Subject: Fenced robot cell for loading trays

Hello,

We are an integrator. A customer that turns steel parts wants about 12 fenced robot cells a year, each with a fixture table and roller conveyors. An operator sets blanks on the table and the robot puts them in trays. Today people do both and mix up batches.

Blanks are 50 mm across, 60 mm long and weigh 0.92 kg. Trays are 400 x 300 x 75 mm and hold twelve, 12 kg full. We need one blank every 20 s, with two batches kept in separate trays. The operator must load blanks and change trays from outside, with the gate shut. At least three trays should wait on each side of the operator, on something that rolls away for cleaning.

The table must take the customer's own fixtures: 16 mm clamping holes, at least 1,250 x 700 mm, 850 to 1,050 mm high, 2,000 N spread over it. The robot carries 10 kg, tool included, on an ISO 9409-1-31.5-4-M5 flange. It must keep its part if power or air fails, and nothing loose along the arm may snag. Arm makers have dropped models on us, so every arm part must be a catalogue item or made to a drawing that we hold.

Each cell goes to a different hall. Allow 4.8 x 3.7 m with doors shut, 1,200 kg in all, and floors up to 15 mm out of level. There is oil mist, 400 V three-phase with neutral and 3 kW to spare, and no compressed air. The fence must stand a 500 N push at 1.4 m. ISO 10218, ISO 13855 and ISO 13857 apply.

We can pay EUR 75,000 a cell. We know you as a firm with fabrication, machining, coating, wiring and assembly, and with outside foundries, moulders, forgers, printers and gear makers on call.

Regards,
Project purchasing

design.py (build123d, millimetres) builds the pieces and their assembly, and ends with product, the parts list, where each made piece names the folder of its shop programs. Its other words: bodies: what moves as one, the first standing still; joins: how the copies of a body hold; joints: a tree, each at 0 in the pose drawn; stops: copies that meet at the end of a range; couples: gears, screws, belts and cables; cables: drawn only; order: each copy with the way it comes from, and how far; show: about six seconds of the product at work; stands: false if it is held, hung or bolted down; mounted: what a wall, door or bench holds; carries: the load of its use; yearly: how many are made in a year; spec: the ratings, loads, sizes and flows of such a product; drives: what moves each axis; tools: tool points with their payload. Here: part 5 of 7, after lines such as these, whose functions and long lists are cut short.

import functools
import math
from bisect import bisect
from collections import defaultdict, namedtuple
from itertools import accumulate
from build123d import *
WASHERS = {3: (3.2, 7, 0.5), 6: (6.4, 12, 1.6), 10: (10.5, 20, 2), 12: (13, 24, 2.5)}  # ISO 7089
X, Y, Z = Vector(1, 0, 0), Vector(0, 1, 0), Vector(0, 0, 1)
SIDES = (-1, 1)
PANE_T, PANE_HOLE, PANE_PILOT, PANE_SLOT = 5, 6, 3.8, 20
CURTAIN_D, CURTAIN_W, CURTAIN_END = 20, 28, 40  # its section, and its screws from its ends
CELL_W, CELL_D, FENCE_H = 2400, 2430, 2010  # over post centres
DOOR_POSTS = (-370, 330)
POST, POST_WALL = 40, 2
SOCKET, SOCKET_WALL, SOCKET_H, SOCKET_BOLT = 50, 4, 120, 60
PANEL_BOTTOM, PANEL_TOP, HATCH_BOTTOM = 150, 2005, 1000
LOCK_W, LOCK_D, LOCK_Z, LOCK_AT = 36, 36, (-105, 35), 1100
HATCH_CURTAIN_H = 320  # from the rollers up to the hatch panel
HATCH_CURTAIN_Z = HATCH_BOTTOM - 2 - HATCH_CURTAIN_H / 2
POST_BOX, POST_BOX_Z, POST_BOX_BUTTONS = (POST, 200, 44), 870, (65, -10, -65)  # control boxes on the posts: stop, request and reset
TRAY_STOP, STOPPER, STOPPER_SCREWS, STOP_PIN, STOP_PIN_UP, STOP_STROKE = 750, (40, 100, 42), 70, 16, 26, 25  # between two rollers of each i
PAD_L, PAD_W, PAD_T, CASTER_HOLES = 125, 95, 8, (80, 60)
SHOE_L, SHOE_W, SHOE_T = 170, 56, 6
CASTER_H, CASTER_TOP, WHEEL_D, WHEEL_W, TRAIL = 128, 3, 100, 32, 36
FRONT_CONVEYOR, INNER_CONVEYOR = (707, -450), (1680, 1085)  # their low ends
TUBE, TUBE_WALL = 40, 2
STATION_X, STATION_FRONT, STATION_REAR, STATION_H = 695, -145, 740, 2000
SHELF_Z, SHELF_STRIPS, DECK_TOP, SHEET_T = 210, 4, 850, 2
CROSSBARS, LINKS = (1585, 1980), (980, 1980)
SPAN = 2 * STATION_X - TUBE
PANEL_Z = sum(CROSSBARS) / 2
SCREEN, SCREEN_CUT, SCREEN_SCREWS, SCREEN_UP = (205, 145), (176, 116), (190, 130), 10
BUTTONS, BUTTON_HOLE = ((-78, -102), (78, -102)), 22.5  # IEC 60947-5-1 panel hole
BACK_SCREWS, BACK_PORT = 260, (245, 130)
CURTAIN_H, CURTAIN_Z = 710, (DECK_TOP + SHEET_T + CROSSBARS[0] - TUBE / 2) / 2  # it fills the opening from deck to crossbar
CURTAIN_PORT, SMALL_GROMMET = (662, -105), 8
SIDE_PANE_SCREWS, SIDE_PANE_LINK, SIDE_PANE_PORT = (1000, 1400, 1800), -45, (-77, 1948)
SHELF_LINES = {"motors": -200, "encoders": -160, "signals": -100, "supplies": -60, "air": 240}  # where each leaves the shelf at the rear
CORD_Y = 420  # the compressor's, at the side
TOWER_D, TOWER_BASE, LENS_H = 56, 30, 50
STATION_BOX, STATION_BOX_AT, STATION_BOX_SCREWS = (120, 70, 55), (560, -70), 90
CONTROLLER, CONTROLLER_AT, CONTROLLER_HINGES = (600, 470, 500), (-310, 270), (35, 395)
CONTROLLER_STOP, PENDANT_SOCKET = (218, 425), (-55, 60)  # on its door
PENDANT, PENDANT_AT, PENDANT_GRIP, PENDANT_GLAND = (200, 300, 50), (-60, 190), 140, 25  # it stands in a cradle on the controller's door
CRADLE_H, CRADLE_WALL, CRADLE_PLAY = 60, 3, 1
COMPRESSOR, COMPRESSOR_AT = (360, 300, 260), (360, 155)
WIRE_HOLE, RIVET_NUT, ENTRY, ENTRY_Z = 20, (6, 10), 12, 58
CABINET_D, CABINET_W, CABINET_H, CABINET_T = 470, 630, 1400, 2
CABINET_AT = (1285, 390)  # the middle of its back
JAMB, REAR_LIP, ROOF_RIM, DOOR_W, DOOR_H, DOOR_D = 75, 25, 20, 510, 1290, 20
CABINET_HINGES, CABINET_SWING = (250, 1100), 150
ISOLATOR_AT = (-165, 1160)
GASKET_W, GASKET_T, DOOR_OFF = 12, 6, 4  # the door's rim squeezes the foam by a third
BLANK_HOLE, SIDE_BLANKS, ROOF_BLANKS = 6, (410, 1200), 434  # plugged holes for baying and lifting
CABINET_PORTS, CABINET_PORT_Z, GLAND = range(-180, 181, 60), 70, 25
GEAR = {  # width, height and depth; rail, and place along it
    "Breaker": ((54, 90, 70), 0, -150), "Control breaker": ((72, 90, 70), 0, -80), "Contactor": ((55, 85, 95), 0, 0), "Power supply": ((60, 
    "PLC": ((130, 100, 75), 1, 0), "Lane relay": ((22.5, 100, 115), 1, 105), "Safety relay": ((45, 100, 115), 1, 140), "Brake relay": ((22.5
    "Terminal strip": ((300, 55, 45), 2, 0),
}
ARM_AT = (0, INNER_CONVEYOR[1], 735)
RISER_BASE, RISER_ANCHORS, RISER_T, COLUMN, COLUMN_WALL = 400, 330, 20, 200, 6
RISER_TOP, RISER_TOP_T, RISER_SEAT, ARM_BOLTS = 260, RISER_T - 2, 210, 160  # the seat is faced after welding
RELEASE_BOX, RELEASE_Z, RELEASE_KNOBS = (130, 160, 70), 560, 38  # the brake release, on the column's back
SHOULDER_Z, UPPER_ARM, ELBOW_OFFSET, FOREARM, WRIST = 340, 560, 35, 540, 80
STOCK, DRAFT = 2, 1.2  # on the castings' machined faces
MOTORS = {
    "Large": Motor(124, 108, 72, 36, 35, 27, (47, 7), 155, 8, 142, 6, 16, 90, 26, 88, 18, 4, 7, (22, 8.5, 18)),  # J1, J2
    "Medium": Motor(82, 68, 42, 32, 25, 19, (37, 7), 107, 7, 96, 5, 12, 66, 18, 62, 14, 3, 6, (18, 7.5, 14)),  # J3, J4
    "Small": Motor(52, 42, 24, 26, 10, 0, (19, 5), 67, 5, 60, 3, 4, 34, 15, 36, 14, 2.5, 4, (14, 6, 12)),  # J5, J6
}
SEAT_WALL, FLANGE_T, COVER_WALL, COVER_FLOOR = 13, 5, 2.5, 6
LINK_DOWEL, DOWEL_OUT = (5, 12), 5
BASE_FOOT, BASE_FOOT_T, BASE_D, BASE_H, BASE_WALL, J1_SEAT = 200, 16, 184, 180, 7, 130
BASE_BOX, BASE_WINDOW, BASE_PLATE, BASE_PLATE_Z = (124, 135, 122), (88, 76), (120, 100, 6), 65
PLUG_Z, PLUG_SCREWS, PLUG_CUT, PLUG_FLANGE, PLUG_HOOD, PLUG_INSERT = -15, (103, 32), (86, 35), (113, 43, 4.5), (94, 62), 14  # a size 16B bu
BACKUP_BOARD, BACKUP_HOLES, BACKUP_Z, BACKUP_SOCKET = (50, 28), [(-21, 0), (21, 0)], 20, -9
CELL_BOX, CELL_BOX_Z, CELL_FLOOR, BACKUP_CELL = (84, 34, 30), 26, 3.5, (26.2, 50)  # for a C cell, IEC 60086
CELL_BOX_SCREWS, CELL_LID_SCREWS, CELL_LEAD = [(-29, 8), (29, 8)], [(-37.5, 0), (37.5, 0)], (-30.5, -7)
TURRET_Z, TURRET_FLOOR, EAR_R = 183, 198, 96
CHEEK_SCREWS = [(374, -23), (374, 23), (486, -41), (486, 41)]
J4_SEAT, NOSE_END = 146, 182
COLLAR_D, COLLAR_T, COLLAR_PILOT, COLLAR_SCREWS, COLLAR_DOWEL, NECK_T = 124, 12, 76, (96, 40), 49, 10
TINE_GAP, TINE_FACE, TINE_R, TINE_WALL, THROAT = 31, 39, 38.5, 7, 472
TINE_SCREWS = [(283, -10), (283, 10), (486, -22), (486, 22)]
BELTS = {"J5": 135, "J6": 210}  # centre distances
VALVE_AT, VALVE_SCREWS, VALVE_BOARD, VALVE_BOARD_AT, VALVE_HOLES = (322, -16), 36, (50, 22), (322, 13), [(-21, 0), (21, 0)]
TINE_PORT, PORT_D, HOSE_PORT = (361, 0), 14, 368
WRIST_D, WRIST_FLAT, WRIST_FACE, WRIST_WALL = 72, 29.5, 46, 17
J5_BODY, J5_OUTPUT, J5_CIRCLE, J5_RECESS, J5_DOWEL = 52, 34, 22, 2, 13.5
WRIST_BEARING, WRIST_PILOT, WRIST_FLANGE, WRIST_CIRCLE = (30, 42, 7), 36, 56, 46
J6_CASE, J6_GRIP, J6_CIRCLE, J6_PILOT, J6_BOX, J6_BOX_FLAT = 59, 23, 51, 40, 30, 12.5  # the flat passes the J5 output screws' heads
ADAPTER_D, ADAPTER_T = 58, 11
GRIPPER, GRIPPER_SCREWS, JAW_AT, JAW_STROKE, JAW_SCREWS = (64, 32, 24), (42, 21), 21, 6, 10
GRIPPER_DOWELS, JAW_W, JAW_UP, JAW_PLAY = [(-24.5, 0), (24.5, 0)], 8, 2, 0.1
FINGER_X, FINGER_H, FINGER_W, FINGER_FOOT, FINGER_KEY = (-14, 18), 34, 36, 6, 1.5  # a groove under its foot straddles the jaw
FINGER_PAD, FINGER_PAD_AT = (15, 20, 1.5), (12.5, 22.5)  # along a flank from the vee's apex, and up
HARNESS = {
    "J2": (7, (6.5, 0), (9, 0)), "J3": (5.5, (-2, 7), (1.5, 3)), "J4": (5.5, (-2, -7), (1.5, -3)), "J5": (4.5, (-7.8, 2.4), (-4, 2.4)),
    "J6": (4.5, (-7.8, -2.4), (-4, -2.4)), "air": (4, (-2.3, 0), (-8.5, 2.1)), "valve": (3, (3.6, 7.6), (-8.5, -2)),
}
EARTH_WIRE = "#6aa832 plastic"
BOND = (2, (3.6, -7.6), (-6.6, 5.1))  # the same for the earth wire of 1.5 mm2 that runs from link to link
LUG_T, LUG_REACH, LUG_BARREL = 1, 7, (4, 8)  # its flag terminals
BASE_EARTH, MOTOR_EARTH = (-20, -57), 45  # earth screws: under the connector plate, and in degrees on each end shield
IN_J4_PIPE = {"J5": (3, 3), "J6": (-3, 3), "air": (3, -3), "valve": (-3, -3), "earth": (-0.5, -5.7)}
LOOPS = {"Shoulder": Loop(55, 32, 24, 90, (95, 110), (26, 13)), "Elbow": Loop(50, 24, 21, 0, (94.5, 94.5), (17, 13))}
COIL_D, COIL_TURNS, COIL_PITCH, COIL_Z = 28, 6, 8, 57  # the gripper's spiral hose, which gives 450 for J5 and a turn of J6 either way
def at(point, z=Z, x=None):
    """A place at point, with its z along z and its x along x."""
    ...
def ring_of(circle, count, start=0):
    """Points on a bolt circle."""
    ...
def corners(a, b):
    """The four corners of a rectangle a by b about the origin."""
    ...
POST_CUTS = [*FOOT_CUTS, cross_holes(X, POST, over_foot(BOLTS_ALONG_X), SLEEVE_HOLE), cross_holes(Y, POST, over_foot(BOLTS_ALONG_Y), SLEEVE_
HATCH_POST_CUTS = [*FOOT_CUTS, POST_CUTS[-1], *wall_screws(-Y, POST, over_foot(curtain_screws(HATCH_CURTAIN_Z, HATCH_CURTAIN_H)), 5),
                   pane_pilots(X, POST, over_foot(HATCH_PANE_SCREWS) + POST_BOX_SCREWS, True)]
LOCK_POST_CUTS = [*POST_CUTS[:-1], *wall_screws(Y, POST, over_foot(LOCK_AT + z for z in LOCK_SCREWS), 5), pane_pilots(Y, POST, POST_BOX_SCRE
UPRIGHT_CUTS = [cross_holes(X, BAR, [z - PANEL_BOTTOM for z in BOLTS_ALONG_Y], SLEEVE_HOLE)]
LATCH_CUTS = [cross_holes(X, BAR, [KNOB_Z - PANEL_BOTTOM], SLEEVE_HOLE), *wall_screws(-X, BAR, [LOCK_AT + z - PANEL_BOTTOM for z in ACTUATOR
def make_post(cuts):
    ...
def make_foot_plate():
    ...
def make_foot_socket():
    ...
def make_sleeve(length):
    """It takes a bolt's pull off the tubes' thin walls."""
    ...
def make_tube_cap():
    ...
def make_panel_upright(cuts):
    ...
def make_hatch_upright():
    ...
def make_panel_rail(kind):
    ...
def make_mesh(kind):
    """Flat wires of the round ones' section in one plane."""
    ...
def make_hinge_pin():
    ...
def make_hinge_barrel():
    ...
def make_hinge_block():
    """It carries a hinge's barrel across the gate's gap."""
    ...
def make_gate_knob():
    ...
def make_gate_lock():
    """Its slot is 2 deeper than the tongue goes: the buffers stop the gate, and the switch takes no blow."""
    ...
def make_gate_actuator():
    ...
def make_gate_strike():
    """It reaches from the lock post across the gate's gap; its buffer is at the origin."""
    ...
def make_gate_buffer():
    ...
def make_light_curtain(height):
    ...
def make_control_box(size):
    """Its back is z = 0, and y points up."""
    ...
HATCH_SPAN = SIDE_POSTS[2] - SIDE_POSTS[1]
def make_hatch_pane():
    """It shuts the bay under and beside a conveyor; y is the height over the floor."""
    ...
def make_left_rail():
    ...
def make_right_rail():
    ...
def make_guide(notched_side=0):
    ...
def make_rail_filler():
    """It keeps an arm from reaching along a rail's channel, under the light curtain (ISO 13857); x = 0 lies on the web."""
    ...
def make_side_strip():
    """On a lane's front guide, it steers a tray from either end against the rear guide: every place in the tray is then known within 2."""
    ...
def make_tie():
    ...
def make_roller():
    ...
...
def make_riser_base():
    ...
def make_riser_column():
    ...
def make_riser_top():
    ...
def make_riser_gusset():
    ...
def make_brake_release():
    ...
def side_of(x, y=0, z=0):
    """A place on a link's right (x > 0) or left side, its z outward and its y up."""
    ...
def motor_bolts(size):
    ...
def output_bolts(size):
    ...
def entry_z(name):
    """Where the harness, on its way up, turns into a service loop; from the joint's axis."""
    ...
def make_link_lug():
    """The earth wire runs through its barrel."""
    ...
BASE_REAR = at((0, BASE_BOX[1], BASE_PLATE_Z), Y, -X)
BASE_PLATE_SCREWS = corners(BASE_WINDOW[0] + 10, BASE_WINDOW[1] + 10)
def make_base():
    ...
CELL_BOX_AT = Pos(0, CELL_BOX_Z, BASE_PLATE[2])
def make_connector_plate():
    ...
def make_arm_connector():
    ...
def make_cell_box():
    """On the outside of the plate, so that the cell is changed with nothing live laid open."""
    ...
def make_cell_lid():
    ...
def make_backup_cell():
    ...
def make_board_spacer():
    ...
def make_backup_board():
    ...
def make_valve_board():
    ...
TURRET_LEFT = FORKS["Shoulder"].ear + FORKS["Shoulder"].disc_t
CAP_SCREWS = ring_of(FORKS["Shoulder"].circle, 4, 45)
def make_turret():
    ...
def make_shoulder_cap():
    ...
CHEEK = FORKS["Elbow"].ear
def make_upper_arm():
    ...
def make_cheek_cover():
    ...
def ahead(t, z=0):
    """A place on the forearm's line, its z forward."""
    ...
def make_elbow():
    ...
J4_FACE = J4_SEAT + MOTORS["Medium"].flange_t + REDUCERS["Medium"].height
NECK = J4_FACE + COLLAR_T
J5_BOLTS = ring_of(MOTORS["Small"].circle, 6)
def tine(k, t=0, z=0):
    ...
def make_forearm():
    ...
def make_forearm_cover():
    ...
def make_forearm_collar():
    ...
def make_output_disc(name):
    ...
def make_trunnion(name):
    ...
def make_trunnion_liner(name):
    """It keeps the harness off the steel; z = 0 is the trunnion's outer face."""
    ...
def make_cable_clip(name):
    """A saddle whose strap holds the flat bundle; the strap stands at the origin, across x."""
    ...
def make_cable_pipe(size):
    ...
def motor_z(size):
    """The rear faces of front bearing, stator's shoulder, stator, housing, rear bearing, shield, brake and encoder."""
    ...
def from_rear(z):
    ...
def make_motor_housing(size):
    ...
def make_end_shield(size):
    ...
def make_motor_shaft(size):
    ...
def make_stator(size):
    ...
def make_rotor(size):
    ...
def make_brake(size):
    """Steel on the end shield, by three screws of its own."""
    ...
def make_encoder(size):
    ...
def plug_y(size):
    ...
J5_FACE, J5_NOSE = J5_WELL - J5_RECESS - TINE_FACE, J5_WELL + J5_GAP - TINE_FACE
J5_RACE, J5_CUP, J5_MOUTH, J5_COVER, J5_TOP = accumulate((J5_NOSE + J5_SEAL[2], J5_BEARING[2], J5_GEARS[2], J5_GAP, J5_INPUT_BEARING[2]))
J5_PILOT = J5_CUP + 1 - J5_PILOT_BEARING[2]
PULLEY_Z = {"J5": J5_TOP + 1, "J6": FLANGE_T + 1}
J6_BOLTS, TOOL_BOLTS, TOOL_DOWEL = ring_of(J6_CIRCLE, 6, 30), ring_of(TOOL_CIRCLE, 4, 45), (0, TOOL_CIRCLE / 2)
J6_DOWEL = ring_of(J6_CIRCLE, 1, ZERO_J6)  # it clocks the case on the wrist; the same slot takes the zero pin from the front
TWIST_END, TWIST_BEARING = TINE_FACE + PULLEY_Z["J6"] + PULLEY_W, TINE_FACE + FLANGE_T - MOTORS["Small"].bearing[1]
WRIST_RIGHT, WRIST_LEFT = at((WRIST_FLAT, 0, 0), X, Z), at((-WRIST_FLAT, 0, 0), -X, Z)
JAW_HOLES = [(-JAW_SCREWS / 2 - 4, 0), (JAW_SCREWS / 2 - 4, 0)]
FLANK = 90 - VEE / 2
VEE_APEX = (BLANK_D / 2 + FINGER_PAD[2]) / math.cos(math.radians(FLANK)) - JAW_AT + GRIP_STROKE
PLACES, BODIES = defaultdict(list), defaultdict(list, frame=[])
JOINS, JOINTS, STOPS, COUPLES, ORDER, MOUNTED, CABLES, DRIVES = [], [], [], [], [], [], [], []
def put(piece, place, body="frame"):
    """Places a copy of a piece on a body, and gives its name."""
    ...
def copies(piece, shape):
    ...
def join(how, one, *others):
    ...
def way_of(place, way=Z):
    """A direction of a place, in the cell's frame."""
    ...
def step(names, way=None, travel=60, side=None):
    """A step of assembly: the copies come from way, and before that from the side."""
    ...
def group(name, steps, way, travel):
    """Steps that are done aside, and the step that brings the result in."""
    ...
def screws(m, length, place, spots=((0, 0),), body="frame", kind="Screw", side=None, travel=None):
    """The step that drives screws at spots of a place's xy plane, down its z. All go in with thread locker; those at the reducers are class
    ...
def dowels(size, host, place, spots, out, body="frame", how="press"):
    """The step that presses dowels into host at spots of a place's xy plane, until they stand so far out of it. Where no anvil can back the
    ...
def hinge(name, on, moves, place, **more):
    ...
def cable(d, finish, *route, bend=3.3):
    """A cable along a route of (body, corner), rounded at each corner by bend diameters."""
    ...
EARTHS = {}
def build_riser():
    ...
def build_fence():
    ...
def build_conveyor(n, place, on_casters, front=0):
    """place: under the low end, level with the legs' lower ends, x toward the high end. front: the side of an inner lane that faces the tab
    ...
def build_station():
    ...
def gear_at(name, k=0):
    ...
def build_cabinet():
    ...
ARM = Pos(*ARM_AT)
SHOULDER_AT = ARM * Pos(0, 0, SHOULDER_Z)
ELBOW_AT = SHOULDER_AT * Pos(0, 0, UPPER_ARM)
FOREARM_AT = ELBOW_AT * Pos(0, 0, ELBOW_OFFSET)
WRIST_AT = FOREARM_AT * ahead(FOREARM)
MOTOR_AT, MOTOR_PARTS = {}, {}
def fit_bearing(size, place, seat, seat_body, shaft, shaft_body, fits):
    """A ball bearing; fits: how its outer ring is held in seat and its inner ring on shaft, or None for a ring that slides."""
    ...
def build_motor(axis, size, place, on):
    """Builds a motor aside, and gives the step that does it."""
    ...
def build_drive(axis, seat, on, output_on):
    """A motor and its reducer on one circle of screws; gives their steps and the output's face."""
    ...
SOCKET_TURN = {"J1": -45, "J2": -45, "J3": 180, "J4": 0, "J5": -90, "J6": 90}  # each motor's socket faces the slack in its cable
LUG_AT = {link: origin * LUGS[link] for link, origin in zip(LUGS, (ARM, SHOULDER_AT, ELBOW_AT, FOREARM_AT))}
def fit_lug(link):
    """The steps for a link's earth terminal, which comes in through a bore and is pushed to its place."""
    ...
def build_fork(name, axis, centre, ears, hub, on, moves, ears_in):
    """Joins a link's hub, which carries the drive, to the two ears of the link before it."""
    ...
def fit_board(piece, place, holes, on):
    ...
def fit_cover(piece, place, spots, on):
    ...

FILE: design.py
def build_arm():
    rear = ARM * BASE_REAR
    outside = rear * Pos(0, 0, BASE_PLATE[2])
    drive, face = build_drive("J1", ARM * Pos(0, 0, J1_SEAT), "frame", "turret")
    box = rear * CELL_BOX_AT
    cover, bush = put("Connector plate", rear), put("Hose grommet", box * at((*CELL_LEAD, -BASE_PLATE[2]), -Z))
    join("press", cover, bush)
    panel = [step(cover), step(bush, -Y, 10), step(put("Arm connector", outside * Pos(0, PLUG_Z)), Y, 20), screws(4, 10, outside * Pos(0, PLUG_Z, PLUG_FLANGE[2]), corners(*PLUG_SCREWS)),
             *fit_board("Backup board", rear * Pos(0, BACKUP_Z) * Rot(0, 180, 0), BACKUP_HOLES, "frame"), step(put("Cell box", box), Y, 10), screws(3, 8, box * Pos(0, 0, CELL_FLOOR), CELL_BOX_SCREWS, travel=40),
             step(put("Backup cell", box * at((0, 0, CELL_FLOOR + BACKUP_CELL[0] / 2), X)), Y, 30), step(put("Cell lid", box * Pos(0, 0, CELL_BOX[2])), Y, 10), screws(3, 8, box * Pos(0, 0, CELL_BOX[2] + 2), CELL_LID_SCREWS)]
    turret, upper_arm = put("Turret", ARM, "turret"), put("Upper arm", SHOULDER_AT, "upper arm")
    steps = [step(put("Base", ARM), Z), screws(10, 30, ARM * Pos(0, 0, BASE_FOOT_T - STOCK), corners(ARM_BOLTS, ARM_BOLTS), kind="Washer screw"), *drive,
             step(put("Large cable pipe", face, "turret"), Z, 150), step(turret, Z, 30), screws(10, 25, ARM * Pos(0, 0, TURRET_FLOOR), output_bolts("Large"), "turret", "Washer screw", travel=90)]
    steps += build_fork("Shoulder", "J2", SHOULDER_AT, turret, upper_arm, "turret", "upper arm", 200)
    steps += build_fork("Elbow", "J3", ELBOW_AT, upper_arm, put("Elbow", ELBOW_AT, "elbow"), "upper arm", "elbow", 160)
    drive, face = build_drive("J4", FOREARM_AT * ahead(J4_SEAT), "elbow", "forearm")
    collar, forearm, neck = put("Forearm collar", face, "forearm"), put("Forearm", FOREARM_AT, "forearm"), face * Pos(0, 0, COLLAR_T)
    steps += [*drive, step(put("Medium cable pipe", face, "forearm"), -Y, 130), step(collar, -Y, 20), screws(6, 25, neck, output_bolts("Medium"), "forearm", "Washer screw"),
              dowels(LINK_DOWEL, collar, neck, [(0, COLLAR_DOWEL)], DOWEL_OUT, "forearm"), step(forearm, -Y, 20), screws(5, 20, FOREARM_AT * ahead(NECK + NECK_T), corners(*COLLAR_SCREWS), "forearm"), *fit_lug("forearm")]

    small = MOTORS["Small"]
    right, left, across = FOREARM_AT * tine(1, FOREARM), FOREARM_AT * tine(-1, FOREARM), FOREARM_AT * at((0, -FOREARM, 0), -X, -Y)
    wrist, trunnion, shaft = put("Wrist", WRIST_AT, "wrist"), put("Wrist trunnion", left, "forearm"), put("Twist shaft", across, "J6 input")
    support = fit_bearing(WRIST_BEARING[1:], WRIST_AT * WRIST_LEFT * Pos(0, 0, -WRIST_BEARING[2]), wrist, "wrist", trunnion, "forearm", ("press", None))
    pitch = [put("Pitch reducer case", right, "forearm"), put("Pitch reducer output", right, "wrist"), put("Pitch reducer input", right, "J5 input")]
    pitch += [put(f"Pitch {part}", right * Pos(0, 0, z), on) for part, z, on in (("lip seal", J5_NOSE, "forearm"), ("main bearing", J5_RACE, "forearm"), ("input bearing", J5_COVER, "forearm"), ("pilot bearing", J5_PILOT, "wrist"))]
    twist = [put("Twist reducer case", WRIST_AT, "wrist"), put("Tool flange", WRIST_AT, "flange"), put("Twist reducer input", across, "J6 input"), put("Twist wave generator", WRIST_AT, "J6 wave")]
    steps += [*group("wrist", [step(wrist), step(support, -X, 20), dowels((4, 12), wrist, WRIST_AT * Pos(0, 0, WRIST_FACE), J6_DOWEL, 6, "wrist")], -Y, 120),
              *group("J5 reducer", [step(pitch), dowels((4, 12), pitch[1], right * from_rear(J5_FACE), [(0, J5_DOWEL)], DOWEL_OUT, "wrist", "glue")], X, 30),
              screws(3, 12, right * Pos(0, 0, small.flange_t), J5_BOLTS, "forearm"), screws(4, 12, WRIST_AT * WRIST_LEFT * Pos(0, 0, -WRIST_FLAT - WRIST_WALL), ring_of(J5_CIRCLE, 6), "wrist", travel=80),
              step(twist, -Y, 80), screws(3, 30, WRIST_AT * Pos(0, 0, WRIST_FACE + J6_GRIP), J6_BOLTS, "wrist"),
              step(shaft, -X, 70), step(trunnion, -X, 45), screws(4, 12, left * Pos(0, 0, FLANGE_T), ring_of(WRIST_CIRCLE, 4), "forearm"),
              step(fit_bearing(small.bearing, across * Pos(0, 0, TWIST_BEARING), trunnion, "forearm", shaft, "J6 input", ("glue", "press")), -X, 25)]
    hinge("J5 input", "forearm", "J5 input", right)
    hinge("J6 input", "wrist", "J6 input", across)
    hinge("J6 wave", "wrist", "J6 wave", WRIST_AT)
    COUPLES.extend([{"follows": "J5 input", "drive": "J5", "ratio": -100, "between": [pitch[2], pitch[1]], "unit": True},
                    {"follows": "J6 wave", "drive": "J6", "ratio": -50, "between": [twist[3], twist[1]], "unit": True},
                    {"follows": "J6 input", "drive": "J6 wave", "ratio": -1, "between": [twist[2], twist[3]], "unit": True}])
    for axis, k, driven in (("J5", 1, pitch[2]), ("J6", -1, shaft)):
        flange = FOREARM_AT * tine(k, FOREARM - BELTS[axis]) * Pos(0, 0, small.flange_t) * Rot(0, 0, SOCKET_TURN[axis])
        steps += [build_motor(axis, "Small", flange, "forearm"), step(f"@{axis} motor", X * k, 90),
                  step([put("Washer M3", flange * Pos(*spot), "forearm") for spot in motor_bolts("Small")], X * k, 5), screws(3, 12, flange * Pos(0, 0, WASHERS[3][2]), motor_bolts("Small"), "forearm")]
        pulleys = [put("Pulley", flange * Pos(0, 0, PULLEY_Z[axis] - small.flange_t), f"{axis} rotor"), put("Plain pulley", FOREARM_AT * tine(k, FOREARM) * Pos(0, 0, PULLEY_Z[axis]), f"{axis} input")]
        belt = put(f"{axis} belt", FOREARM_AT * tine(k, FOREARM - BELTS[axis] / 2) * Pos(0, 0, PULLEY_Z[axis]), "forearm")
        join("glue", pulleys[0], MOTOR_PARTS[axis][2])  # the flat drives; retaining compound keeps it on
        join("glue", pulleys[1], driven)
        COUPLES.append({"follows": f"{axis} rotor", "drive": f"{axis} input", "between": pulleys, "belt": belt})
        steps += [step(pulleys, X * k, 15), {"put": [belt], "in_place": "wound"}]  # a closed belt: hooked over the flanged pulley and slid onto the plain one
    valve, grommet = FOREARM_AT * tine(1, *VALVE_AT), put("Hose grommet", FOREARM_AT * Pos(0, -HOSE_PORT, TINE_R - 0.25), "forearm")
    join("press", forearm, grommet)
    steps += [step(grommet, Z, 10), step(put("Gripper valve", valve, "forearm"), X, 15), screws(3, 16, valve * Pos(0, 0, 10), [(k * VALVE_SCREWS / 2, 0) for k in SIDES], "forearm"),
              *fit_board("Valve board", FOREARM_AT * tine(1, *VALVE_BOARD_AT), VALVE_HOLES, "forearm"),
              *group("connector plate", panel, Y, 40), screws(4, 16, outside, BASE_PLATE_SCREWS)]
    lug = rear * Pos(*BASE_EARTH) * Rot(0, 0, 180)
    EARTHS["arm"] = lug * at((22, 0, 3.2), X)
    steps += [step(put("Earth lug", lug), Y, 15), screws(6, 10, lug * Pos(0, 0, LUG_T))]
    for k in SIDES:
        steps += [*fit_cover("Shoulder cap", SHOULDER_AT * side_of(k * TURRET_LEFT), CAP_SCREWS, "turret"),
                  *fit_cover("Cheek cover", SHOULDER_AT * at((k * CHEEK, 0, 0), X * k, Z), CHEEK_SCREWS, "upper arm"),
                  *fit_cover("Forearm cover", FOREARM_AT * at((k * TINE_FACE, 0, 0), X * k, -Y), TINE_SCREWS, "forearm")]

    tool = WRIST_AT * Pos(0, 0, WRIST)
    dowel, hand = put("Tool dowel", tool * Pos(*TOOL_DOWEL, -6), "flange"), tool * Pos(0, 0, ADAPTER_T)
    join("press", dowel, twist[1])
    adapter, gripper = put("Tool adapter", tool, "flange"), put("Gripper body", hand, "flange")
    seats = [hand * Rot(0, 0, angle) * Pos(JAW_AT, 0, GRIPPER[2] + JAW_UP) for angle in (0, 180)]
    jaws = [put("Gripper jaw", seat, name) for seat, name in zip(seats, JAWS)]
    steps += [step(dowel, -Y, 10), step(adapter, -Y, 15), screws(5, 12, tool * Pos(0, 0, 6), TOOL_BOLTS, "flange"), dowels((4, 12), adapter, hand, GRIPPER_DOWELS[:1], 6, "flange"),
              *group("gripper", [step([gripper, *jaws]), dowels((4, 12), gripper, hand * Rot(180, 0, 0), GRIPPER_DOWELS[1:], 6, "flange", "glue")], -Y, 10),
              screws(4, 25, hand * Pos(0, 0, GRIPPER[2] - 8), corners(*GRIPPER_SCREWS), "flange")]
    for seat, name, jaw in zip(seats, JAWS, jaws):
        finger, flanks = put("Finger", seat, name), [seat * Pos(VEE_APEX, 0, FINGER_PAD_AT[1]) * Rot(0, 0, k * FLANK) * at((0, k * FINGER_PAD_AT[0], 0), -X) for k in SIDES]
        pads = [put("Finger pad", flank, name) for flank in flanks]
        join("glue", finger, *pads)
        steps += [*group(finger.lower(), [step(finger), step(pads, -way_of(seat, X), 10)], -Y, 10), screws(4, 12, seat * Pos(0, 0, FINGER_FOOT), JAW_HOLES, name)]
        JOINTS.append({"name": name, "type": "slide", "on": "flange", "moves": name, "at": list(seat.position), "axis": list(-way_of(seat, X)), "range": [0, JAW_STROKE]})
        DRIVES.append({"joint": name, "by": [gripper, jaw], "rated": 100, "peak": 100, "speed": 200})  # one piston and spring move both jaws; a drive for each
    ORDER.extend(steps)

    # Rated: the lesser of the reducer's rating and motor x ratio x efficiency (0.8 cycloidal, 0.65 to 0.7 strain wave); peak: the amplifier's limit.
    # The motors' watts are continuous; rated torque at top speed is a burst of a few tenths of a second, within their peak, as in any servo axis.
    # The ranges are the arm's own, and are safety-rated soft limits (ISO 10218-1, 5.12.3); the controller's safe zones keep it off table and fence.
    axes = [  # joint, link before and after, place, range, rated and peak torque, speed
        ("J1", "frame", "turret", ARM, [-185, 185], 330, 750, 300),
        ("J2", "turret", "upper arm", SHOULDER_AT * at((0, 0, 0), X), [-110, 125], 330, 750, 230),
        ("J3", "upper arm", "elbow", ELBOW_AT * at((0, 0, 0), X), [-215, 65], 120, 245, 340),
        ("J4", "elbow", "forearm", FOREARM_AT * ahead(J4_FACE), [-190, 190], 50, 125, 500),
        ("J5", "forearm", "wrist", WRIST_AT * at((0, 0, 0), X), [-125, 125], 22, 37, 400),
        ("J6", "wrist", "flange", tool, [-360, 360], 10, 23, 800),
    ]
    rotors, JOINTS[:] = JOINTS[:], []
    for name, on, moves, place, limits, rated, peak, speed in axes:
        hinge(name, on, moves, place, range=limits)
        DRIVES.append({"joint": name, "by": list(MOTOR_PARTS[name][:2]), "rated": rated, "peak": peak, "speed": speed, "brake": True, **({"with": "J5"} if name == "J6" else {})})
    JOINTS.extend(rotors)


JAWS = ("right jaw", "left jaw")


def socket_of(axis, size, out=0):
    """Where the cable leaves a motor's plug, rearward, or a point so far behind it."""
    return (MOTOR_AT[axis] * Pos(0, plug_y(size), motor_z(size).shield - MOTORS[size].plug[2] - out)).position


def service_loop(name, p, q):
    """One line's way round a trunnion and into its bore, from the joint's axis: the loop opens and closes as the joint turns, in place of twist."""
    loop = LOOPS[name]
    curl = (loop.radius ** 2 - loop.lead ** 2) / (2 * loop.radius)
    way, left = Vector(1, 0).rotate(Axis.Z, loop.heading), Vector(0, 1).rotate(Axis.Z, loop.heading)
    entry, inner = Vector(loop.entry, entry_z(name)), left * curl - way * loop.lead
    start, end = math.degrees(math.atan2(entry.Y, entry.X)), math.degrees(math.atan2(inner.Y, inner.X)) % 360

    def bow(centre, radius, a, b):
        count = math.ceil(abs(b - a) / 30)
        return [centre + Vector(radius, 0).rotate(Axis.Z, a + (b - a) * k / count) for k in range(1, count + 1)]

    points = [entry - X * (loop.entry - p), *bow(entry, loop.entry - p, 180, 180 + start), *bow(Vector(), loop.radius + p, start, end), *bow(inner, curl + p, end, 255 + loop.heading), -left * p - way * q]
    depths = [loop.x[0] + (loop.x[1] - loop.x[0]) * min(max(k - 5, 0) / 6, 1) for k in range(len(points))]
    return [Vector(q - x, point.X, point.Y) for x, point in zip(depths, points)]


def wire_arm():
    """One line (phases, brake, encoder) to each motor, and the gripper's air and valve lines. As in all small arms a line is no jacketed cable, but loose ETFE cores
    in a greased braid: 4 x 0.75, 0.5 or 0.25 mm2 (phases and earth) and four pairs of 0.14 (brake, encoder supply, data, backup). Its contacts go into their plug after it is threaded,
    and it has the slack to reach its motor outside the link."""
    origin = Vector(ARM_AT)
    j2, j3, j4 = SHOULDER_Z, SHOULDER_Z + UPPER_ARM, SHOULDER_Z + UPPER_ARM + ELBOW_OFFSET
    mouth, plug_z = BASE_BOX[1] + BASE_PLATE[2] - PLUG_INSERT, BASE_PLATE_Z + PLUG_Z

    def on(body, *points, up=0):
        return [(body, origin + Vector(point) + Z * up) for point in points]

    def into(body, axis, size, out, *before):
        """The end of a line; before: its last corners, from the one behind the plug."""
        corner = socket_of(axis, size, out)
        return [*((body, corner + Vector(offset)) for offset in before), (body, corner), (body, socket_of(axis, size))]

    def fore(*points):
        return on("forearm", *((x, -t, j4 + z) for x, t, z in points))

    cable(7, "orange rubber", *on("frame", (32, mouth, plug_z), (32, mouth - 15, plug_z)), *into("frame", "J1", "Large", 34, (0, 40, 0)))
    board, lead = (ARM * BASE_REAR * Pos(0, BACKUP_Z, -14.6)).position - origin, (BASE_REAR * CELL_BOX_AT * Pos(*CELL_LEAD, CELL_FLOOR)).position
    cable(2.5, "black rubber", *on("frame", (-30, mouth, plug_z + 8), (-30, mouth - 22, plug_z + 8), (-13, mouth - 22, board.Z), (-13, board.Y, board.Z)))
    cable(2, "red plastic", *on("frame", lead, (lead.X, board.Y - 10, lead.Z), (13, board.Y - 10, board.Z), (13, board.Y, board.Z)))
    pairs = board.Z + BACKUP_SOCKET  # the six backup pairs leave the board in one sleeve, and join their lines behind the connector
    cable(3.5, "black rubber", *on("frame", (0, board.Y, pairs), (0, board.Y - 16, pairs), (22, board.Y - 16, plug_z + 8), (22, mouth, plug_z + 8)))
    for name, (d, (a, b), (p, q)) in HARNESS.items():
        route = on("frame", (2 * b, mouth, plug_z + a), (2 * b, mouth - 16, plug_z + a), (b, 55, 20 + a), (b, a, 20 + a), (b, a, 60))
        loop = service_loop("Shoulder", p, q)
        route += on("turret", (b, a, 217 - b), (loop[0].X, p, 221 + q)) + on("turret", *loop, up=j2) + on("upper arm", (q - 38, p, j2 - q))
        if name == "J2":
            cable(d, "orange rubber", *route, *on("upper arm", (-38, p, 75), (15, p, 150), (15, p, 230), up=j2), *into("upper arm", "J2", "Large", 22, (0, -4, 196)))
            continue
        route += on("upper arm", (q - 38, p, j2 + 90))
        p += 3
        loop, x = service_loop("Elbow", p, q), -39 + p / 2
        route += on("upper arm", (q - 50, p, j2 + 365), (loop[0].X, p, j2 + 425)) + on("upper arm", *loop, up=j3) + on("elbow", (x, -q, j3 - p))
        if name == "J3":
            cable(d, "orange rubber", *route, *on("elbow", (x, -58, j3 + 3)), *into("elbow", "J3", "Medium", 19, (0, -52, 0)))
        elif name == "J4":
            cable(d, "orange rubber", *route, *on("elbow", (x, 50, -10), (-25, 48, 40), (0, 0, 58), up=j3), *into("elbow", "J4", "Medium", 32))
        else:
            across, z = IN_J4_PIPE[name]
            route += on("elbow", (x, -30, j4 + z - 6), (across, -50, j4 + z), (across, -84, j4 + z)) + fore((across, NECK + 22, z))
            if name == "J6":
                cable(d, "orange rubber", *route, *fore((-18, 243, -12), (14, 262, -14)), *into("forearm", "J6", "Small", 14, (0, 26, 0)))
            elif name == "J5":
                cable(d, "orange rubber", *route, *fore((16, 285, 25), (16, 360, 25)), *into("forearm", "J5", "Small", 14, (0, 23, 22)))
            else:
                t, z = TINE_PORT[0] + (1.5 if name == "air" else -3.5), -4 if name == "air" else -2.5
                under = fore((14 + across, 285, -25), (14 + across, 347, -25), (14 + across, t, z), (TINE_FACE + 9, t, z))
                socket = VALVE_BOARD_AT[0] + 13
                end = fore((TINE_FACE + 7, VALVE_AT[0] + 23, VALVE_AT[1] + 4)) if name == "air" else fore((TINE_FACE + 9, socket, -3), (TINE_FACE + 9, socket, VALVE_BOARD_AT[1] - 4))
                cable(d, "blue plastic" if name == "air" else "black rubber", *route, *under, *end)

    def barrel(link, *ends):
        """Points on the line of a link's earth terminal, in half lengths of its barrel."""
        return [(link, (LUG_AT[link] * Pos(LUG_REACH, end * LUG_BARREL[1] / 2, LUG_BARREL[0] / 2)).position) for end in ends]

    # The earth wire goes with the bundle from the connector's earth contact, and is crimped into the terminal of each link
    d, (a, b), (p, q) = BOND
    shoulder, elbow, (across, z) = service_loop("Shoulder", p, q), service_loop("Elbow", p + 3, q), IN_J4_PIPE["earth"]
    cable(d, EARTH_WIRE, *on("frame", (2 * b - 4, mouth, plug_z + a), (2 * b - 4, mouth - 16, plug_z + a), (b, 55, 20 + a), (b, a, 20 + a), (b, a, 60)),
          *on("turret", (b, a, 217 - b), (shoulder[0].X, p, 221 + q)), *barrel("turret", 4, 1))
    cable(d, EARTH_WIRE, *barrel("turret", -1, -3.5), *on("turret", *shoulder[3:], up=j2),
          *on("upper arm", (q - 40, p, -q), (q - 40, p, 90), (q - 50, p - 3, 365), (-75, -12, 410), up=j2), *barrel("upper arm", 4, 1))
    cable(d, EARTH_WIRE, *barrel("upper arm", -1, -3), *on("upper arm", elbow[0] - Z * 18, *elbow, up=j3), *on("elbow", (-39, -q, -p - 3), up=j3), *barrel("elbow", -2.5, -1))
    cable(d, EARTH_WIRE, *barrel("elbow", 1, 3.5), *on("elbow", (across, -52, j4 + z), (across, -84, j4 + z)), *fore((across, NECK + 30, z), (26, 250, 8)), *barrel("forearm", 8, 1))

    for k, colour in zip(SIDES, ("red plastic", "black plastic")):  # the valve's coil
        t = VALVE_BOARD_AT[0] - 13 + k
        cable(1.2, colour, *fore((TINE_FACE + 9, t, VALVE_BOARD_AT[1] - 11), (TINE_FACE + 9, t, VALVE_AT[1] + 9)))
    hand, t = FOREARM + WRIST + ADAPTER_T + 8, TINE_PORT[0] + 2
    coil = [(x - COIL_D / 2, HOSE_PORT + COIL_PITCH * k / 8, COIL_Z + z) for k, (x, z) in enumerate(ring_of(COIL_D, 8) * COIL_TURNS)]
    cable(4, "black rubber", *fore((TINE_FACE + 7, VALVE_AT[0] + 23, VALVE_AT[1] - 6), (TINE_FACE + 13, t + 1, VALVE_AT[1] - 6), (TINE_FACE + 13, t, 3.5), (0, HOSE_PORT, 3.5), *coil, (0, coil[-1][1] + 1, COIL_Z), (0, coil[-1][1] + 3, COIL_Z + 18)),
          *on("wrist", (0, -FOREARM - 10, j4 + 70)), *on("flange", (0, -hand, j4 + 62), (0, -hand, j4 + GRIPPER[1] / 2)))

def wire_cell():
    def run(d, finish, *points):
        cable(d, finish, *(("frame", point) for point in points), bend=4)

    def terminal(name, along=0, up=1, k=0, out=0):
        """A terminal on the top or the bottom of a unit in the cabinet."""
        return (gear_at(name, k) * Pos(along, up * (GEAR[name][0][1] / 2 + out), 20)).position

    def link(d, one, other):
        """A cable from the bottom of one unit to the top of another."""
        run(d, "grey plastic", terminal(*one[:2], -1, *one[2:]), terminal(*one[:2], -1, *one[2:], out=35), terminal(*other[:2], 1, *other[2:], out=35), terminal(*other[:2], 1, *other[2:]))

    # Cabinet: mains and isolator; breaker and the two contactors in series for the drives; control breaker for all that stays on
    x0, y0 = CABINET_AT
    switch, edge = Vector(x0 + CABINET_D + DOOR_OFF + DOOR_D - CABINET_T - 70, y0 + ISOLATOR_AT[0], ISOLATOR_AT[1]), Vector(x0 + CABINET_D - 90, y0 + DOOR_W / 2 - 70, ISOLATOR_AT[1])
    ports = [Vector(x0, y0 + y, CABINET_PORT_Z) for y in CABINET_PORTS]
    cable(12, "black rubber", *(("frame", p) for p in (terminal("Terminal strip", 130), terminal("Terminal strip", 130, out=70) + Y * 90, edge - X * 250 - Z * 60)),
          *(("cabinet door", p) for p in (edge - Z * 200, switch - X * 50 - Z * 12, switch - Z * 12)))
    cable(12, "black rubber", *(("cabinet door", p) for p in (switch + Z * 12, switch - X * 50 + Z * 12, edge - Z * 120)),
          *(("frame", p) for p in (edge - X * 250 + Z * 100, terminal("Breaker", out=110), terminal("Breaker"))))
    for a, b in ((("Breaker", 10, -1, 0), ("Contactor", 0, -1, 0)), (("Contactor", 0, 1, 0), ("Contactor", 0, 1, 1)), (("Breaker", 18, 1, 0), ("Control breaker", 0, 1, 0))):
        run(8, "black rubber", terminal(*a), terminal(*a, out=45), terminal(*b, out=45), terminal(*b))
    run(8, "black rubber", terminal("Contactor", 12, -1, 1), terminal("Contactor", 12, -1, 1, 40), terminal("Terminal strip", 88, out=40), terminal("Terminal strip", 88))
    link(6, ("Control breaker", -28), ("Power supply", 0))
    link(6, ("Control breaker", -5), ("Terminal strip", -85))
    link(4, ("Contactor", 18, 0), ("Safety relay", -12))  # each contactor's coil and feedback contact
    link(4, ("Contactor", -18, 1), ("Safety relay", 0))
    run(4, "grey plastic", terminal("Safety relay", 12), terminal("Safety relay", 12, out=35), terminal("Brake relay", out=35), terminal("Brake relay"))
    link(5, ("Brake relay", 0), ("Terminal strip", 145))
    run(4, "grey plastic", terminal("Safety relay", -19), terminal("Safety relay", -19, out=22), terminal("Lane relay", -9, out=22), terminal("Lane relay", -9))
    link(5, ("Lane relay", 0), ("Terminal strip", 60))
    link(4, ("Power supply", 0), ("Terminal strip", -120))
    link(6, ("PLC", 0), ("Terminal strip", -20))
    link(5, ("Safety relay", 0), ("Terminal strip", 110))

    def out_of_cabinet(port, along, dy=0, dz=0):
        p = ports[port] + Vector(0, dy, dz)
        start = terminal("Terminal strip", along, -1)
        return [start, start - Z * 380, p + X * 75 + Z * 70, p + X * 75, p - X * 60, Vector(x0 - 150, p.Y, 8)]

    run(14, "black rubber", *out_of_cabinet(3, 130), (x0 - 230, y0 + 200, 8), (x0 - 230, CELL_D - 200, 8))  # the works' supply, 400 V
    rear, shelf = CONTROLLER_AT[1] + CONTROLLER[1] / 2 + ENTRY, LINE_Z
    for d, port, along, x in ((12, 2, 88, SHELF_LINES["supplies"]), (8, 1, 60, SHELF_LINES["signals"])):  # the controller's two supplies; its stop circuit, brake loop and network
        run(d, "black rubber", *out_of_cabinet(port, along, -4 * (port == 1), -2 * (port == 1)), (900, 700 + x, 8), (x, 700 + x, 8), (x, 820, 8), (x, 820, shelf), (x, rear, shelf))
    back = COMPRESSOR_AT[1] + COMPRESSOR[1] / 2 + ENTRY
    run(7, "black rubber", *out_of_cabinet(1, 30, 5, -2), (800, CORD_Y, 8), (780, CORD_Y, shelf), (480, CORD_Y, shelf), (480, back, shelf))
    hood = Vector(0, ARM_AT[1] + BASE_BOX[1] + BASE_PLATE[2] + PLUG_HOOD[1], ARM_AT[2] + BASE_PLATE_Z + PLUG_Z)
    for d, finish, start, x in ((16, "black rubber", (SHELF_LINES["motors"], rear), -19), (11, "black rubber", (SHELF_LINES["encoders"], rear), 2), (6, "blue plastic", (SHELF_LINES["air"], back), 18)):
        lane = math.copysign(228, start[0]) + x
        run(d, finish, (*start, shelf), (start[0], 820, shelf), (lane, 870, d / 2), (lane, hood.Y + 90, d / 2), (x, hood.Y + 90, 60), hood + Vector(x, 90, 0), hood + X * x)
    outlet = (PLACES["Brake release"][0] * Pos(RELEASE_BOX[0] / 2 + ENTRY, 0, RELEASE_BOX[2] / 2)).position  # the six brake lines pass through the release unit, and a pair charges it
    run(8, "black rubber", outlet, outlet - X * 50, hood + Vector(-90, 55, -120), hood + Vector(-36, 55, 0), hood - X * 36)
    door, (across, up), out = PLACES["Controller"][0] * CONTROLLER_DOOR, PENDANT_AT, CRADLE_PLAY + PENDANT[2] / 2
    lead = [(across, up - PENDANT_GLAND, out), (across, up - 60, out), (across - 110, up - 60, out), (across - 110, PENDANT_SOCKET[1], 50), (*PENDANT_SOCKET, 50), (*PENDANT_SOCKET, ENTRY)]
    run(8, "black rubber", *((door * Pos(point)).position for point in lead))  # the pendant's 10 m reach round to the gate and the arm; drawn short

    # Earth wires, from the strip's earth terminals to each stud
    def to_stud(name, out=40):
        return [(EARTHS[name] * Pos(0, 0, z)).position for z in (out, 0)]

    start = terminal("Terminal strip", 145, -1)
    run(4, EARTH_WIRE, start, start - Z * 380, *to_stud("cabinet", 25))
    start = terminal("Terminal strip", 138, -1)
    cable(4, EARTH_WIRE, *(("frame", p) for p in (start, start - Z * 150, edge - X * 200 - Z * 950)), *(("cabinet door", p) for p in (edge - Z * 980, *to_stud("door", 70))))
    for name, along, (dy, dz) in zip(("fence", "station", "riser"), (104, 112, 120), ring_of(9, 4)):
        end = to_stud(name)
        last = (x0 - 170, end[0].Y, SOCKET_H) if name == "fence" else (end[0].X + 30, end[0].Y, 8)
        run(4, EARTH_WIRE, *out_of_cabinet(4, along, dy, dz), (x0 - 170, end[0].Y, 8), last, *end)
    end, behind = to_stud("arm"), ARM_AT[1] + RISER_BASE / 2 + 30
    run(4, EARTH_WIRE, *out_of_cabinet(4, 76, *ring_of(9, 4)[3]), (x0 - 176, behind + 130, 8), (end[0].X, behind + 130, 8), (end[0].X, behind, 8), (end[0].X, end[0].Y, 120), *end)

    # The station's controls: along the floor to its right-hand side, and up between the uprights
    side = STATION_X + TUBE / 2 + PANE_T + 9

    def to_station(lane, z):
        x, y = 860 + 7 * lane, -72 - 5 * lane
        dy, dz = ring_of(12.5, 8)[lane]
        return [*out_of_cabinet(0, -30 - 12 * lane, dy, dz), (x, 150, 8), (x, y, 8), (side, y, 8), (side, y, z)]

    hole = Vector(BACK_PORT[0], STATION_FRONT + TUBE / 2, PANEL_Z + BACK_PORT[1])
    face = STATION_FRONT - TUBE / 2 + 8
    for k, (end, way) in enumerate(((Vector(SCREEN_CUT[0] / 2 - 1, face + 14, PANEL_Z + SCREEN_UP), X), (Vector(BUTTONS[1][0] + 15, face + 14, PANEL_Z + BUTTONS[1][1]), X), (Vector(BUTTONS[0][0], face + 14, PANEL_Z + BUTTONS[0][1] - 15), -Z))):
        p = hole + X * 5 * (k - 1)
        route, behind = to_station(k, SIDE_PANE_PORT[1]), Vector(0, hole.Y + 2, CROSSBARS[1] - 5 * k)  # tied along the top crossbar
        run(4, "grey plastic", *route, (SPAN / 2 - 20, *route[-1][1:]), behind + X * (SPAN / 2 - 70), behind + X * (p.X + 50), p + Vector(0, 35, 40), p + Y * 35, (p.X, end.Y, p.Z), (p.X, end.Y, end.Z + (40 if k < 2 else -35)), end + way * (50 if k < 2 else 35), end)
    run(4, "grey plastic", *to_station(3, STATION_H - 40), (side + 21, STATION_FRONT / 2, STATION_H + 22), (STATION_X + TOWER_D / 2, STATION_FRONT / 2, STATION_H + 22))
    under = DECK_TOP - TUBE - 4
    for k in SIDES:
        box, port = Vector(k * STATION_BOX_AT[0], STATION_BOX_AT[1], DECK_TOP + SHEET_T), Vector(k * CURTAIN_PORT[0], CURTAIN_PORT[1], DECK_TOP + 25)
        route = to_station(4 + (k > 0), under)
        run(4, "grey plastic", *route, (box.X + 40, *route[-1][1:]), (box.X, box.Y, under), box)
        run(4, "grey plastic", *to_station(6 + (k > 0), under), (port.X, port.Y, under), port, (port.X, STATION_FRONT + CURTAIN_W / 2, port.Z))

    # Each inner conveyor's light curtain and tray stop; those on the left pass behind the riser
    for lane, (k, j) in enumerate((k, j) for k in SIDES for j in (-1, 0, 1)):
        x, behind, y = 1100 - 7 * lane, 1500 + 7 * lane, INNER_CONVEYOR[1] + j * (HATCH_SPAN / 2 - POST / 2 - 14)
        route = [*out_of_cabinet(5, -105 + 10 * lane, *ring_of(11, 6)[lane]), (x, y0 + 260, 8), *[(x, behind, 8), (-x, behind, 8)] * (k < 0), (k * x, y, 8)]
        if j:
            run(4, "grey plastic", *route, (k * 1135, y, 40), (k * CELL_W / 2, y, PANEL_BOTTOM), (k * CELL_W / 2, y, HATCH_CURTAIN_Z - HATCH_CURTAIN_H / 2))
        else:
            outlet, out = ((PLACES["Stopper body"][k > 0] * Pos(STOPPER[0] / 2 + reach, 0, STOPPER[2] / 2)).position for reach in (0, 40))
            run(4, "grey plastic", *route, (out.X, out.Y, 8), out, outlet)
    lock = Vector(DOOR_POSTS[0], CELL_D - POST / 2 - LOCK_D / 2, LOCK_AT + LOCK_Z[0])
    run(5, "grey plastic", *out_of_cabinet(1, -135, 0, 6), (x0 - 200, y0 + 200, 8), (x0 - 200, CELL_D - 110, 8), (lock.X + 60, CELL_D - 110, 8), (lock.X, lock.Y, 200), lock)

    # The control boxes on the posts: along the floor, under the fence to those outside, and up beside each post's foot
    for lane, box in enumerate(PLACES["Access box"] + PLACES["Inside box"]):
        inlet, x, behind = (box * Pos(0, -POST_BOX[1] / 2, POST_BOX[2] / 2)).position, 1055 - 7 * lane, 1550 + 7 * lane
        if inlet.Y > CELL_D:
            floor = [(x, CELL_D - 120, 8), (inlet.X - 110, CELL_D - 120, 8), (inlet.X - 110, inlet.Y, 8)]
        else:
            floor = [(x, behind, 8), (inlet.X, behind, 8)]
        run(5, "grey plastic", *out_of_cabinet(6, -12 + 8 * lane, *ring_of(11, 5)[lane]), (x, y0 + 320, 8), *floor, (inlet.X, inlet.Y, PANEL_BOTTOM), inlet)


build_riser()
build_arm()
for n, k in enumerate(SIDES, 1):
    build_conveyor(n, Pos(k * INNER_CONVEYOR[0], INNER_CONVEYOR[1], SHOE_T) * Rot(0, 0, 90 + 90 * k), False, k)
build_station()
build_fence()
build_cabinet()
for n, k in enumerate(SIDES, 3):
    build_conveyor(n, Pos(k * FRONT_CONVEYOR[0], FRONT_CONVEYOR[1], CASTER_H + PAD_T) * Rot(0, 0, 90 - 90 * k), True)
wire_arm()
wire_cell()


if __name__ == "__main__":
    assembly = Compound(children=[
        *copies("Post", make_post(POST_CUTS)),  # Post
        *copies("Hatch post", make_post(HATCH_POST_CUTS)),  # Hatch post
        *copies("Lock post", make_post(LOCK_POST_CUTS)),  # Lock post
        *copies("Foot plate", make_foot_plate()),  # Foot plate
        *copies("Foot socket", make_foot_socket()),  # Foot socket
        *copies("Sleeve 25", make_sleeve(25)),  # Sleeve 25
        *copies("Sleeve 45", make_sleeve(45)),  # Sleeve 45
        *copies("Sleeve 65", make_sleeve(65)),  # Sleeve 65
        *copies("Sleeve 90", make_sleeve(90)),  # Sleeve 90
        *copies("Sleeve 105", make_sleeve(105)),  # Sleeve 105
        *copies("Tube cap", make_tube_cap()),  # Tube cap
        *copies("Panel upright", make_panel_upright(UPRIGHT_CUTS)),  # Panel upright
        *copies("Latch upright", make_panel_upright(LATCH_CUTS)),  # Latch upright
        *copies("Hatch upright", make_hatch_upright()),  # Hatch upright
        *copies("Front rail", make_panel_rail("Front")),  # Front rail
        *copies("Wide side rail", make_panel_rail("Wide side")),  # Wide side rail
        *copies("Hatch rail", make_panel_rail("Hatch")),  # Hatch rail
        *copies("Narrow side rail", make_panel_rail("Narrow side")),  # Narrow side rail
        *copies("Rear left rail", make_panel_rail("Rear left")),  # Rear left rail
        *copies("Rear right rail", make_panel_rail("Rear right")),  # Rear right rail
        *copies("Door rail", make_panel_rail("Door")),  # Door rail
        *copies("Front mesh", make_mesh("Front")),  # Front mesh
        *copies("Wide side mesh", make_mesh("Wide side")),  # Wide side mesh
        *copies("Hatch mesh", make_mesh("Hatch")),  # Hatch mesh
        *copies("Narrow side mesh", make_mesh("Narrow side")),  # Narrow side mesh
        *copies("Rear left mesh", make_mesh("Rear left")),  # Rear left mesh
        *copies("Rear right mesh", make_mesh("Rear right")),  # Rear right mesh
        *copies("Door mesh", make_mesh("Door")),  # Door mesh
        *copies("Hinge pin", make_hinge_pin()),  # Hinge pin
        *copies("Hinge barrel", make_hinge_barrel()),  # Hinge barrel
        *copies("Hinge block", make_hinge_block()),  # Hinge block
        *copies("Gate knob", make_gate_knob()),  # Gate knob
        *copies("Gate lock", make_gate_lock()),  # Gate lock
        *copies("Gate actuator", make_gate_actuator()),  # Gate actuator
        *copies("Gate strike", make_gate_strike()),  # Gate strike
        *copies("Gate buffer", make_gate_buffer()),  # Gate buffer
        *copies("Hatch emitter", make_light_curtain(HATCH_CURTAIN_H)),  # Hatch emitter
        *copies("Hatch receiver", make_light_curtain(HATCH_CURTAIN_H)),  # Hatch receiver
        *copies("Hatch pane", make_hatch_pane()),  # Hatch pane
        *copies("Access box", make_control_box(POST_BOX)),  # Access box
        *copies("Access stop", make_controller_stop()),  # Access stop
        *copies("Request button", make_box_button()),  # Request button
        *copies("Access reset", make_box_button()),  # Access reset
        *copies("Inside box", make_control_box(POST_BOX)),  # Inside box
        *copies("Inside stop", make_controller_stop()),  # Inside stop
        *copies("Left rail", make_left_rail()),  # Left rail
        *copies("Right rail", make_right_rail()),  # Right rail
        *copies("Guide", make_guide()),  # Guide
        *copies("Left hatch guide", make_guide(1)),  # Left hatch guide
        *copies("Right hatch guide", make_guide(-1)),  # Right hatch guide
        *copies("Rail filler", make_rail_filler()),  # Rail filler
        *copies("Side strip", make_side_strip()),  # Side strip
        *copies("Tie", make_tie()),  # Tie
        *copies("Roller", make_roller()),  # Roller
        *copies("Roller axle", make_roller_axle()),  # Roller axle
        *copies("Brake roller", make_roller()),  # Brake roller
        *copies("Brake axle", make_brake_axle()),  # Brake axle
        *copies("Stop post", make_stop_post()),  # Stop post
        *copies("Stop tie", make_stop_tie()),  # Stop tie
        *copies("Stop plate", make_stop_plate()),  # Stop plate
        *copies("Stop pad", make_stop_pad()),  # Stop pad
        *copies("Stop rib", make_stop_rib()),  # Stop rib
        *copies("Cross tube", make_cross_tube(CROSS_TUBE_CUTS)),  # Cross tube
        *copies("Stop bridge", make_cross_tube(STOP_BRIDGE_CUTS)),  # Stop bridge
        *copies("Stopper body", make_stopper_body()),  # Stopper body
        *copies("Stopper pin", make_stopper_pin()),  # Stopper pin
        *copies("Leg bracket", make_leg_bracket()),  # Leg bracket
        *copies("Short leg", make_leg("Short")),  # Short leg
        *copies("Tall leg", make_leg("Tall")),  # Tall leg
        *copies("Lower leg", make_lower_leg()),  # Lower leg
        *copies("Rung", make_rung()),  # Rung
        *copies("Caster pad", make_caster_pad()),  # Caster pad
        *copies("Leg shoe", make_leg_shoe()),  # Leg shoe
        *copies("Caster plate", make_caster_plate()),  # Caster plate
        *copies("Caster fork", make_caster_fork()),  # Caster fork
        *copies("Caster wheel", make_caster_wheel()),  # Caster wheel
        *copies("Front upright", make_front_upright()),  # Front upright
        *copies("Fence upright", make_fence_upright()),  # Fence upright
        *copies("Rear leg", make_rear_leg()),  # Rear leg
        *copies("Cross rail", make_cross_rail()),  # Cross rail
        *copies("Rear rail", make_cross_rail(REAR_RAIL_CUTS)),  # Rear rail
        *copies("Side rail", make_side_rail()),  # Side rail
        *copies("Upright link", make_upright_link()),  # Upright link
        *copies("Panel post", make_panel_post()),  # Panel post
        *copies("Rivet nut", make_rivet_nut()),  # Rivet nut
        *copies("Leg plug", make_leg_plug()),  # Leg plug
        *copies("Levelling foot", make_levelling_foot()),  # Levelling foot
        *copies("Shelf", make_shelf()),  # Shelf
        *copies("Deck", make_deck()),  # Deck
        *copies("Side pane", make_pane("Side")),  # Side pane
        *copies("Window pane", make_pane("Window")),  # Window pane
        *copies("Shelf side pane", make_pane("Shelf side")),  # Shelf side pane
        *copies("Shelf rear pane", make_pane("Shelf rear")),  # Shelf rear pane
        *copies("Panel face", make_panel_face()),  # Panel face
        *copies("Panel back", make_panel_back()),  # Panel back
        *copies("Cable grommet", make_grommet(16, WIRE_HOLE)),  # Cable grommet
        *copies("Hose grommet", make_grommet(4.4, SMALL_GROMMET)),  # Hose grommet
        *copies("Touch panel", make_touch_panel()),  # Touch panel
        *copies("Stop button", make_stop_button()),  # Stop button
        *copies("Stop collar", make_stop_collar()),  # Stop collar
        *copies("Reset button", make_reset_button()),  # Reset button
        *copies("Contact block", make_contact_block()),  # Contact block
        *copies("Button box", make_button_box()),  # Button box
        *copies("Red button", make_box_button()),  # Red button
        *copies("Green button", make_box_button()),  # Green button
        *copies("Curtain emitter", make_light_curtain(CURTAIN_H)),  # Curtain emitter
        *copies("Curtain receiver", make_light_curtain(CURTAIN_H)),  # Curtain receiver
        *copies("Tower base", make_tower_base()),  # Tower base
        *copies("Green lamp", make_tower_lamp()),  # Green lamp
        *copies("Amber lamp", make_tower_lamp()),  # Amber lamp
        *copies("Red lamp", make_tower_lamp()),  # Red lamp
        *copies("Table top", make_table_top()),  # Table top
        *copies("Table skirt", make_table_skirt()),  # Table skirt
        *copies("Table rib", make_table_rib()),  # Table rib
        *copies("Table tab", make_table_tab()),  # Table tab
        *copies("Nest", make_nest()),  # Nest
        *copies("Fitted bolt", make_fitted_bolt()),  # Fitted bolt
        *copies("Locating pin", make_locating_pin()),  # Locating pin
        *copies("Controller", make_controller()),  # Controller
        *copies("Controller grille", make_controller_grille()),  # Controller grille
        *copies("Controller stop", make_controller_stop()),  # Controller stop
        *copies("Mode switch", make_mode_switch()),  # Mode switch
        *copies("Pendant", make_pendant()),  # Pendant
        *copies("Pendant stop", make_controller_stop()),  # Pendant stop
        *copies("Compressor", make_compressor()),  # Compressor
        *copies("Cabinet side", make_cabinet_side(())),  # Cabinet side
        *copies("Cabinet hinge side", make_cabinet_side(CABINET_HINGES)),  # Cabinet hinge side
        *copies("Hinge leaf", make_hinge_leaf()),  # Hinge leaf
        *copies("Leaf barrel", make_hinge_barrel()),  # Leaf barrel
        *copies("Cabinet back", make_cabinet_back()),  # Cabinet back
        *copies("Cable gland", make_cable_gland()),  # Cable gland
        *copies("Gland nut", make_gland_nut()),  # Gland nut
        *copies("Cabinet roof", make_cabinet_roof()),  # Cabinet roof
        *copies("Blanking plug", make_grommet(0, BLANK_HOLE + 0.4)),  # Blanking plug
        *copies("Cabinet floor", make_cabinet_floor()),  # Cabinet floor
        *copies("Cabinet sill", make_cabinet_sill()),  # Cabinet sill
        *copies("Cabinet door", make_cabinet_door()),  # Cabinet door
        *copies("Door peg", make_door_peg()),  # Door peg
        *copies("Door gasket", make_door_gasket()),  # Door gasket
        *copies("Latch housing", make_latch_housing()),  # Latch housing
        *copies("Latch nut", make_latch_nut()),  # Latch nut
        *copies("Latch spindle", make_latch_spindle()),  # Latch spindle
        *copies("Latch cam", make_latch_cam()),  # Latch cam
        *copies("Earth stud", make_earth_stud()),  # Earth stud
        *copies("Earth lug", make_earth_lug()),  # Earth lug
        *copies("Isolator handle", make_isolator_handle()),  # Isolator handle
        *copies("Isolator", make_isolator()),  # Isolator
        *copies("Backplate spacer", make_backplate_spacer()),  # Backplate spacer
        *copies("Backplate", make_backplate()),  # Backplate
        *copies("DIN rail", make_din_rail()),  # DIN rail
        *copies("Breaker", make_gear("Breaker")),  # Breaker
        *copies("Control breaker", make_gear("Control breaker")),  # Control breaker
        *copies("Contactor", make_gear("Contactor")),  # Contactor
        *copies("Power supply", make_gear("Power supply")),  # Power supply
        *copies("PLC", make_gear("PLC")),  # PLC
        *copies("Safety relay", make_gear("Safety relay")),  # Safety relay
        *copies("Brake relay", make_gear("Brake relay")),  # Brake relay
        *copies("Lane relay", make_gear("Lane relay")),  # Lane relay
        *copies("Terminal strip", make_gear("Terminal strip")),  # Terminal strip
        *copies("Riser base", make_riser_base()),  # Riser base
        *copies("Riser column", make_riser_column()),  # Riser column
        *copies("Riser top", make_riser_top()),  # Riser top
        *copies("Riser gusset", make_riser_gusset()),  # Riser gusset
        *copies("Brake release", make_brake_release()),  # Brake release
        *copies("Release button", make_box_button()),  # Release button
        *copies("Base", make_base()),  # Base
        *copies("Connector plate", make_connector_plate()),  # Connector plate
        *copies("Arm connector", make_arm_connector()),  # Arm connector
        *copies("Cell box", make_cell_box()),  # Cell box
        *copies("Cell lid", make_cell_lid()),  # Cell lid
        *copies("Backup cell", make_backup_cell()),  # Backup cell
        *copies("Board spacer", make_board_spacer()),  # Board spacer
        *copies("Backup board", make_backup_board()),  # Backup board
        *copies("Valve board", make_valve_board()),  # Valve board
        *copies("Turret", make_turret()),  # Turret
        *copies("Shoulder cap", make_shoulder_cap()),  # Shoulder cap
        *copies("Upper arm", make_upper_arm()),  # Upper arm
        *copies("Cheek cover", make_cheek_cover()),  # Cheek cover
        *copies("Elbow", make_elbow()),  # Elbow
        *copies("Forearm", make_forearm()),  # Forearm
        *copies("Forearm cover", make_forearm_cover()),  # Forearm cover
        *copies("Forearm collar", make_forearm_collar()),  # Forearm collar
        *copies("Shoulder disc", make_output_disc("Shoulder")),  # Shoulder disc
        *copies("Elbow disc", make_output_disc("Elbow")),  # Elbow disc
        *copies("Shoulder trunnion", make_trunnion("Shoulder")),  # Shoulder trunnion
        *copies("Elbow trunnion", make_trunnion("Elbow")),  # Elbow trunnion
        *copies("Wrist trunnion", make_trunnion("Wrist")),  # Wrist trunnion
        *copies("Shoulder liner", make_trunnion_liner("Shoulder")),  # Shoulder liner
        *copies("Elbow liner", make_trunnion_liner("Elbow")),  # Elbow liner
        *copies("Shoulder clip", make_cable_clip("Shoulder")),  # Shoulder clip
        *copies("Elbow clip", make_cable_clip("Elbow")),  # Elbow clip
        *copies("Link lug", make_link_lug()),  # Link lug
        *copies("Large cable pipe", make_cable_pipe("Large")),  # Large cable pipe
        *copies("Medium cable pipe", make_cable_pipe("Medium")),  # Medium cable pipe
        *copies("Large motor housing", make_motor_housing("Large")),  # Large motor housing
        *copies("Medium motor housing", make_motor_housing("Medium")),  # Medium motor housing
        *copies("Small motor housing", make_motor_housing("Small")),  # Small motor housing
        *copies("Large end shield", make_end_shield("Large")),  # Large end shield
        *copies("Medium end shield", make_end_shield("Medium")),  # Medium end shield
        *copies("Small end shield", make_end_shield("Small")),  # Small end shield
        *copies("Large motor shaft", make_motor_shaft("Large")),  # Large motor shaft
        *copies("Medium motor shaft", make_motor_shaft("Medium")),  # Medium motor shaft
        *copies("Small motor shaft", make_motor_shaft("Small")),  # Small motor shaft
        *copies("Large stator", make_stator("Large")),  # Large stator
        *copies("Medium stator", make_stator("Medium")),  # Medium stator
        *copies("Small stator", make_stator("Small")),  # Small stator
        *copies("Large rotor", make_rotor("Large")),  # Large rotor
        *copies("Medium rotor", make_rotor("Medium")),  # Medium rotor
        *copies("Small rotor", make_rotor("Small")),  # Small rotor
        *copies("Large brake", make_brake("Large")),  # Large brake
        *copies("Medium brake", make_brake("Medium")),  # Medium brake
        *copies("Small brake", make_brake("Small")),  # Small brake
        *copies("Large encoder", make_encoder("Large")),  # Large encoder
        *copies("Medium encoder", make_encoder("Medium")),  # Medium encoder
        *copies("Small encoder", make_encoder("Small")),  # Small encoder
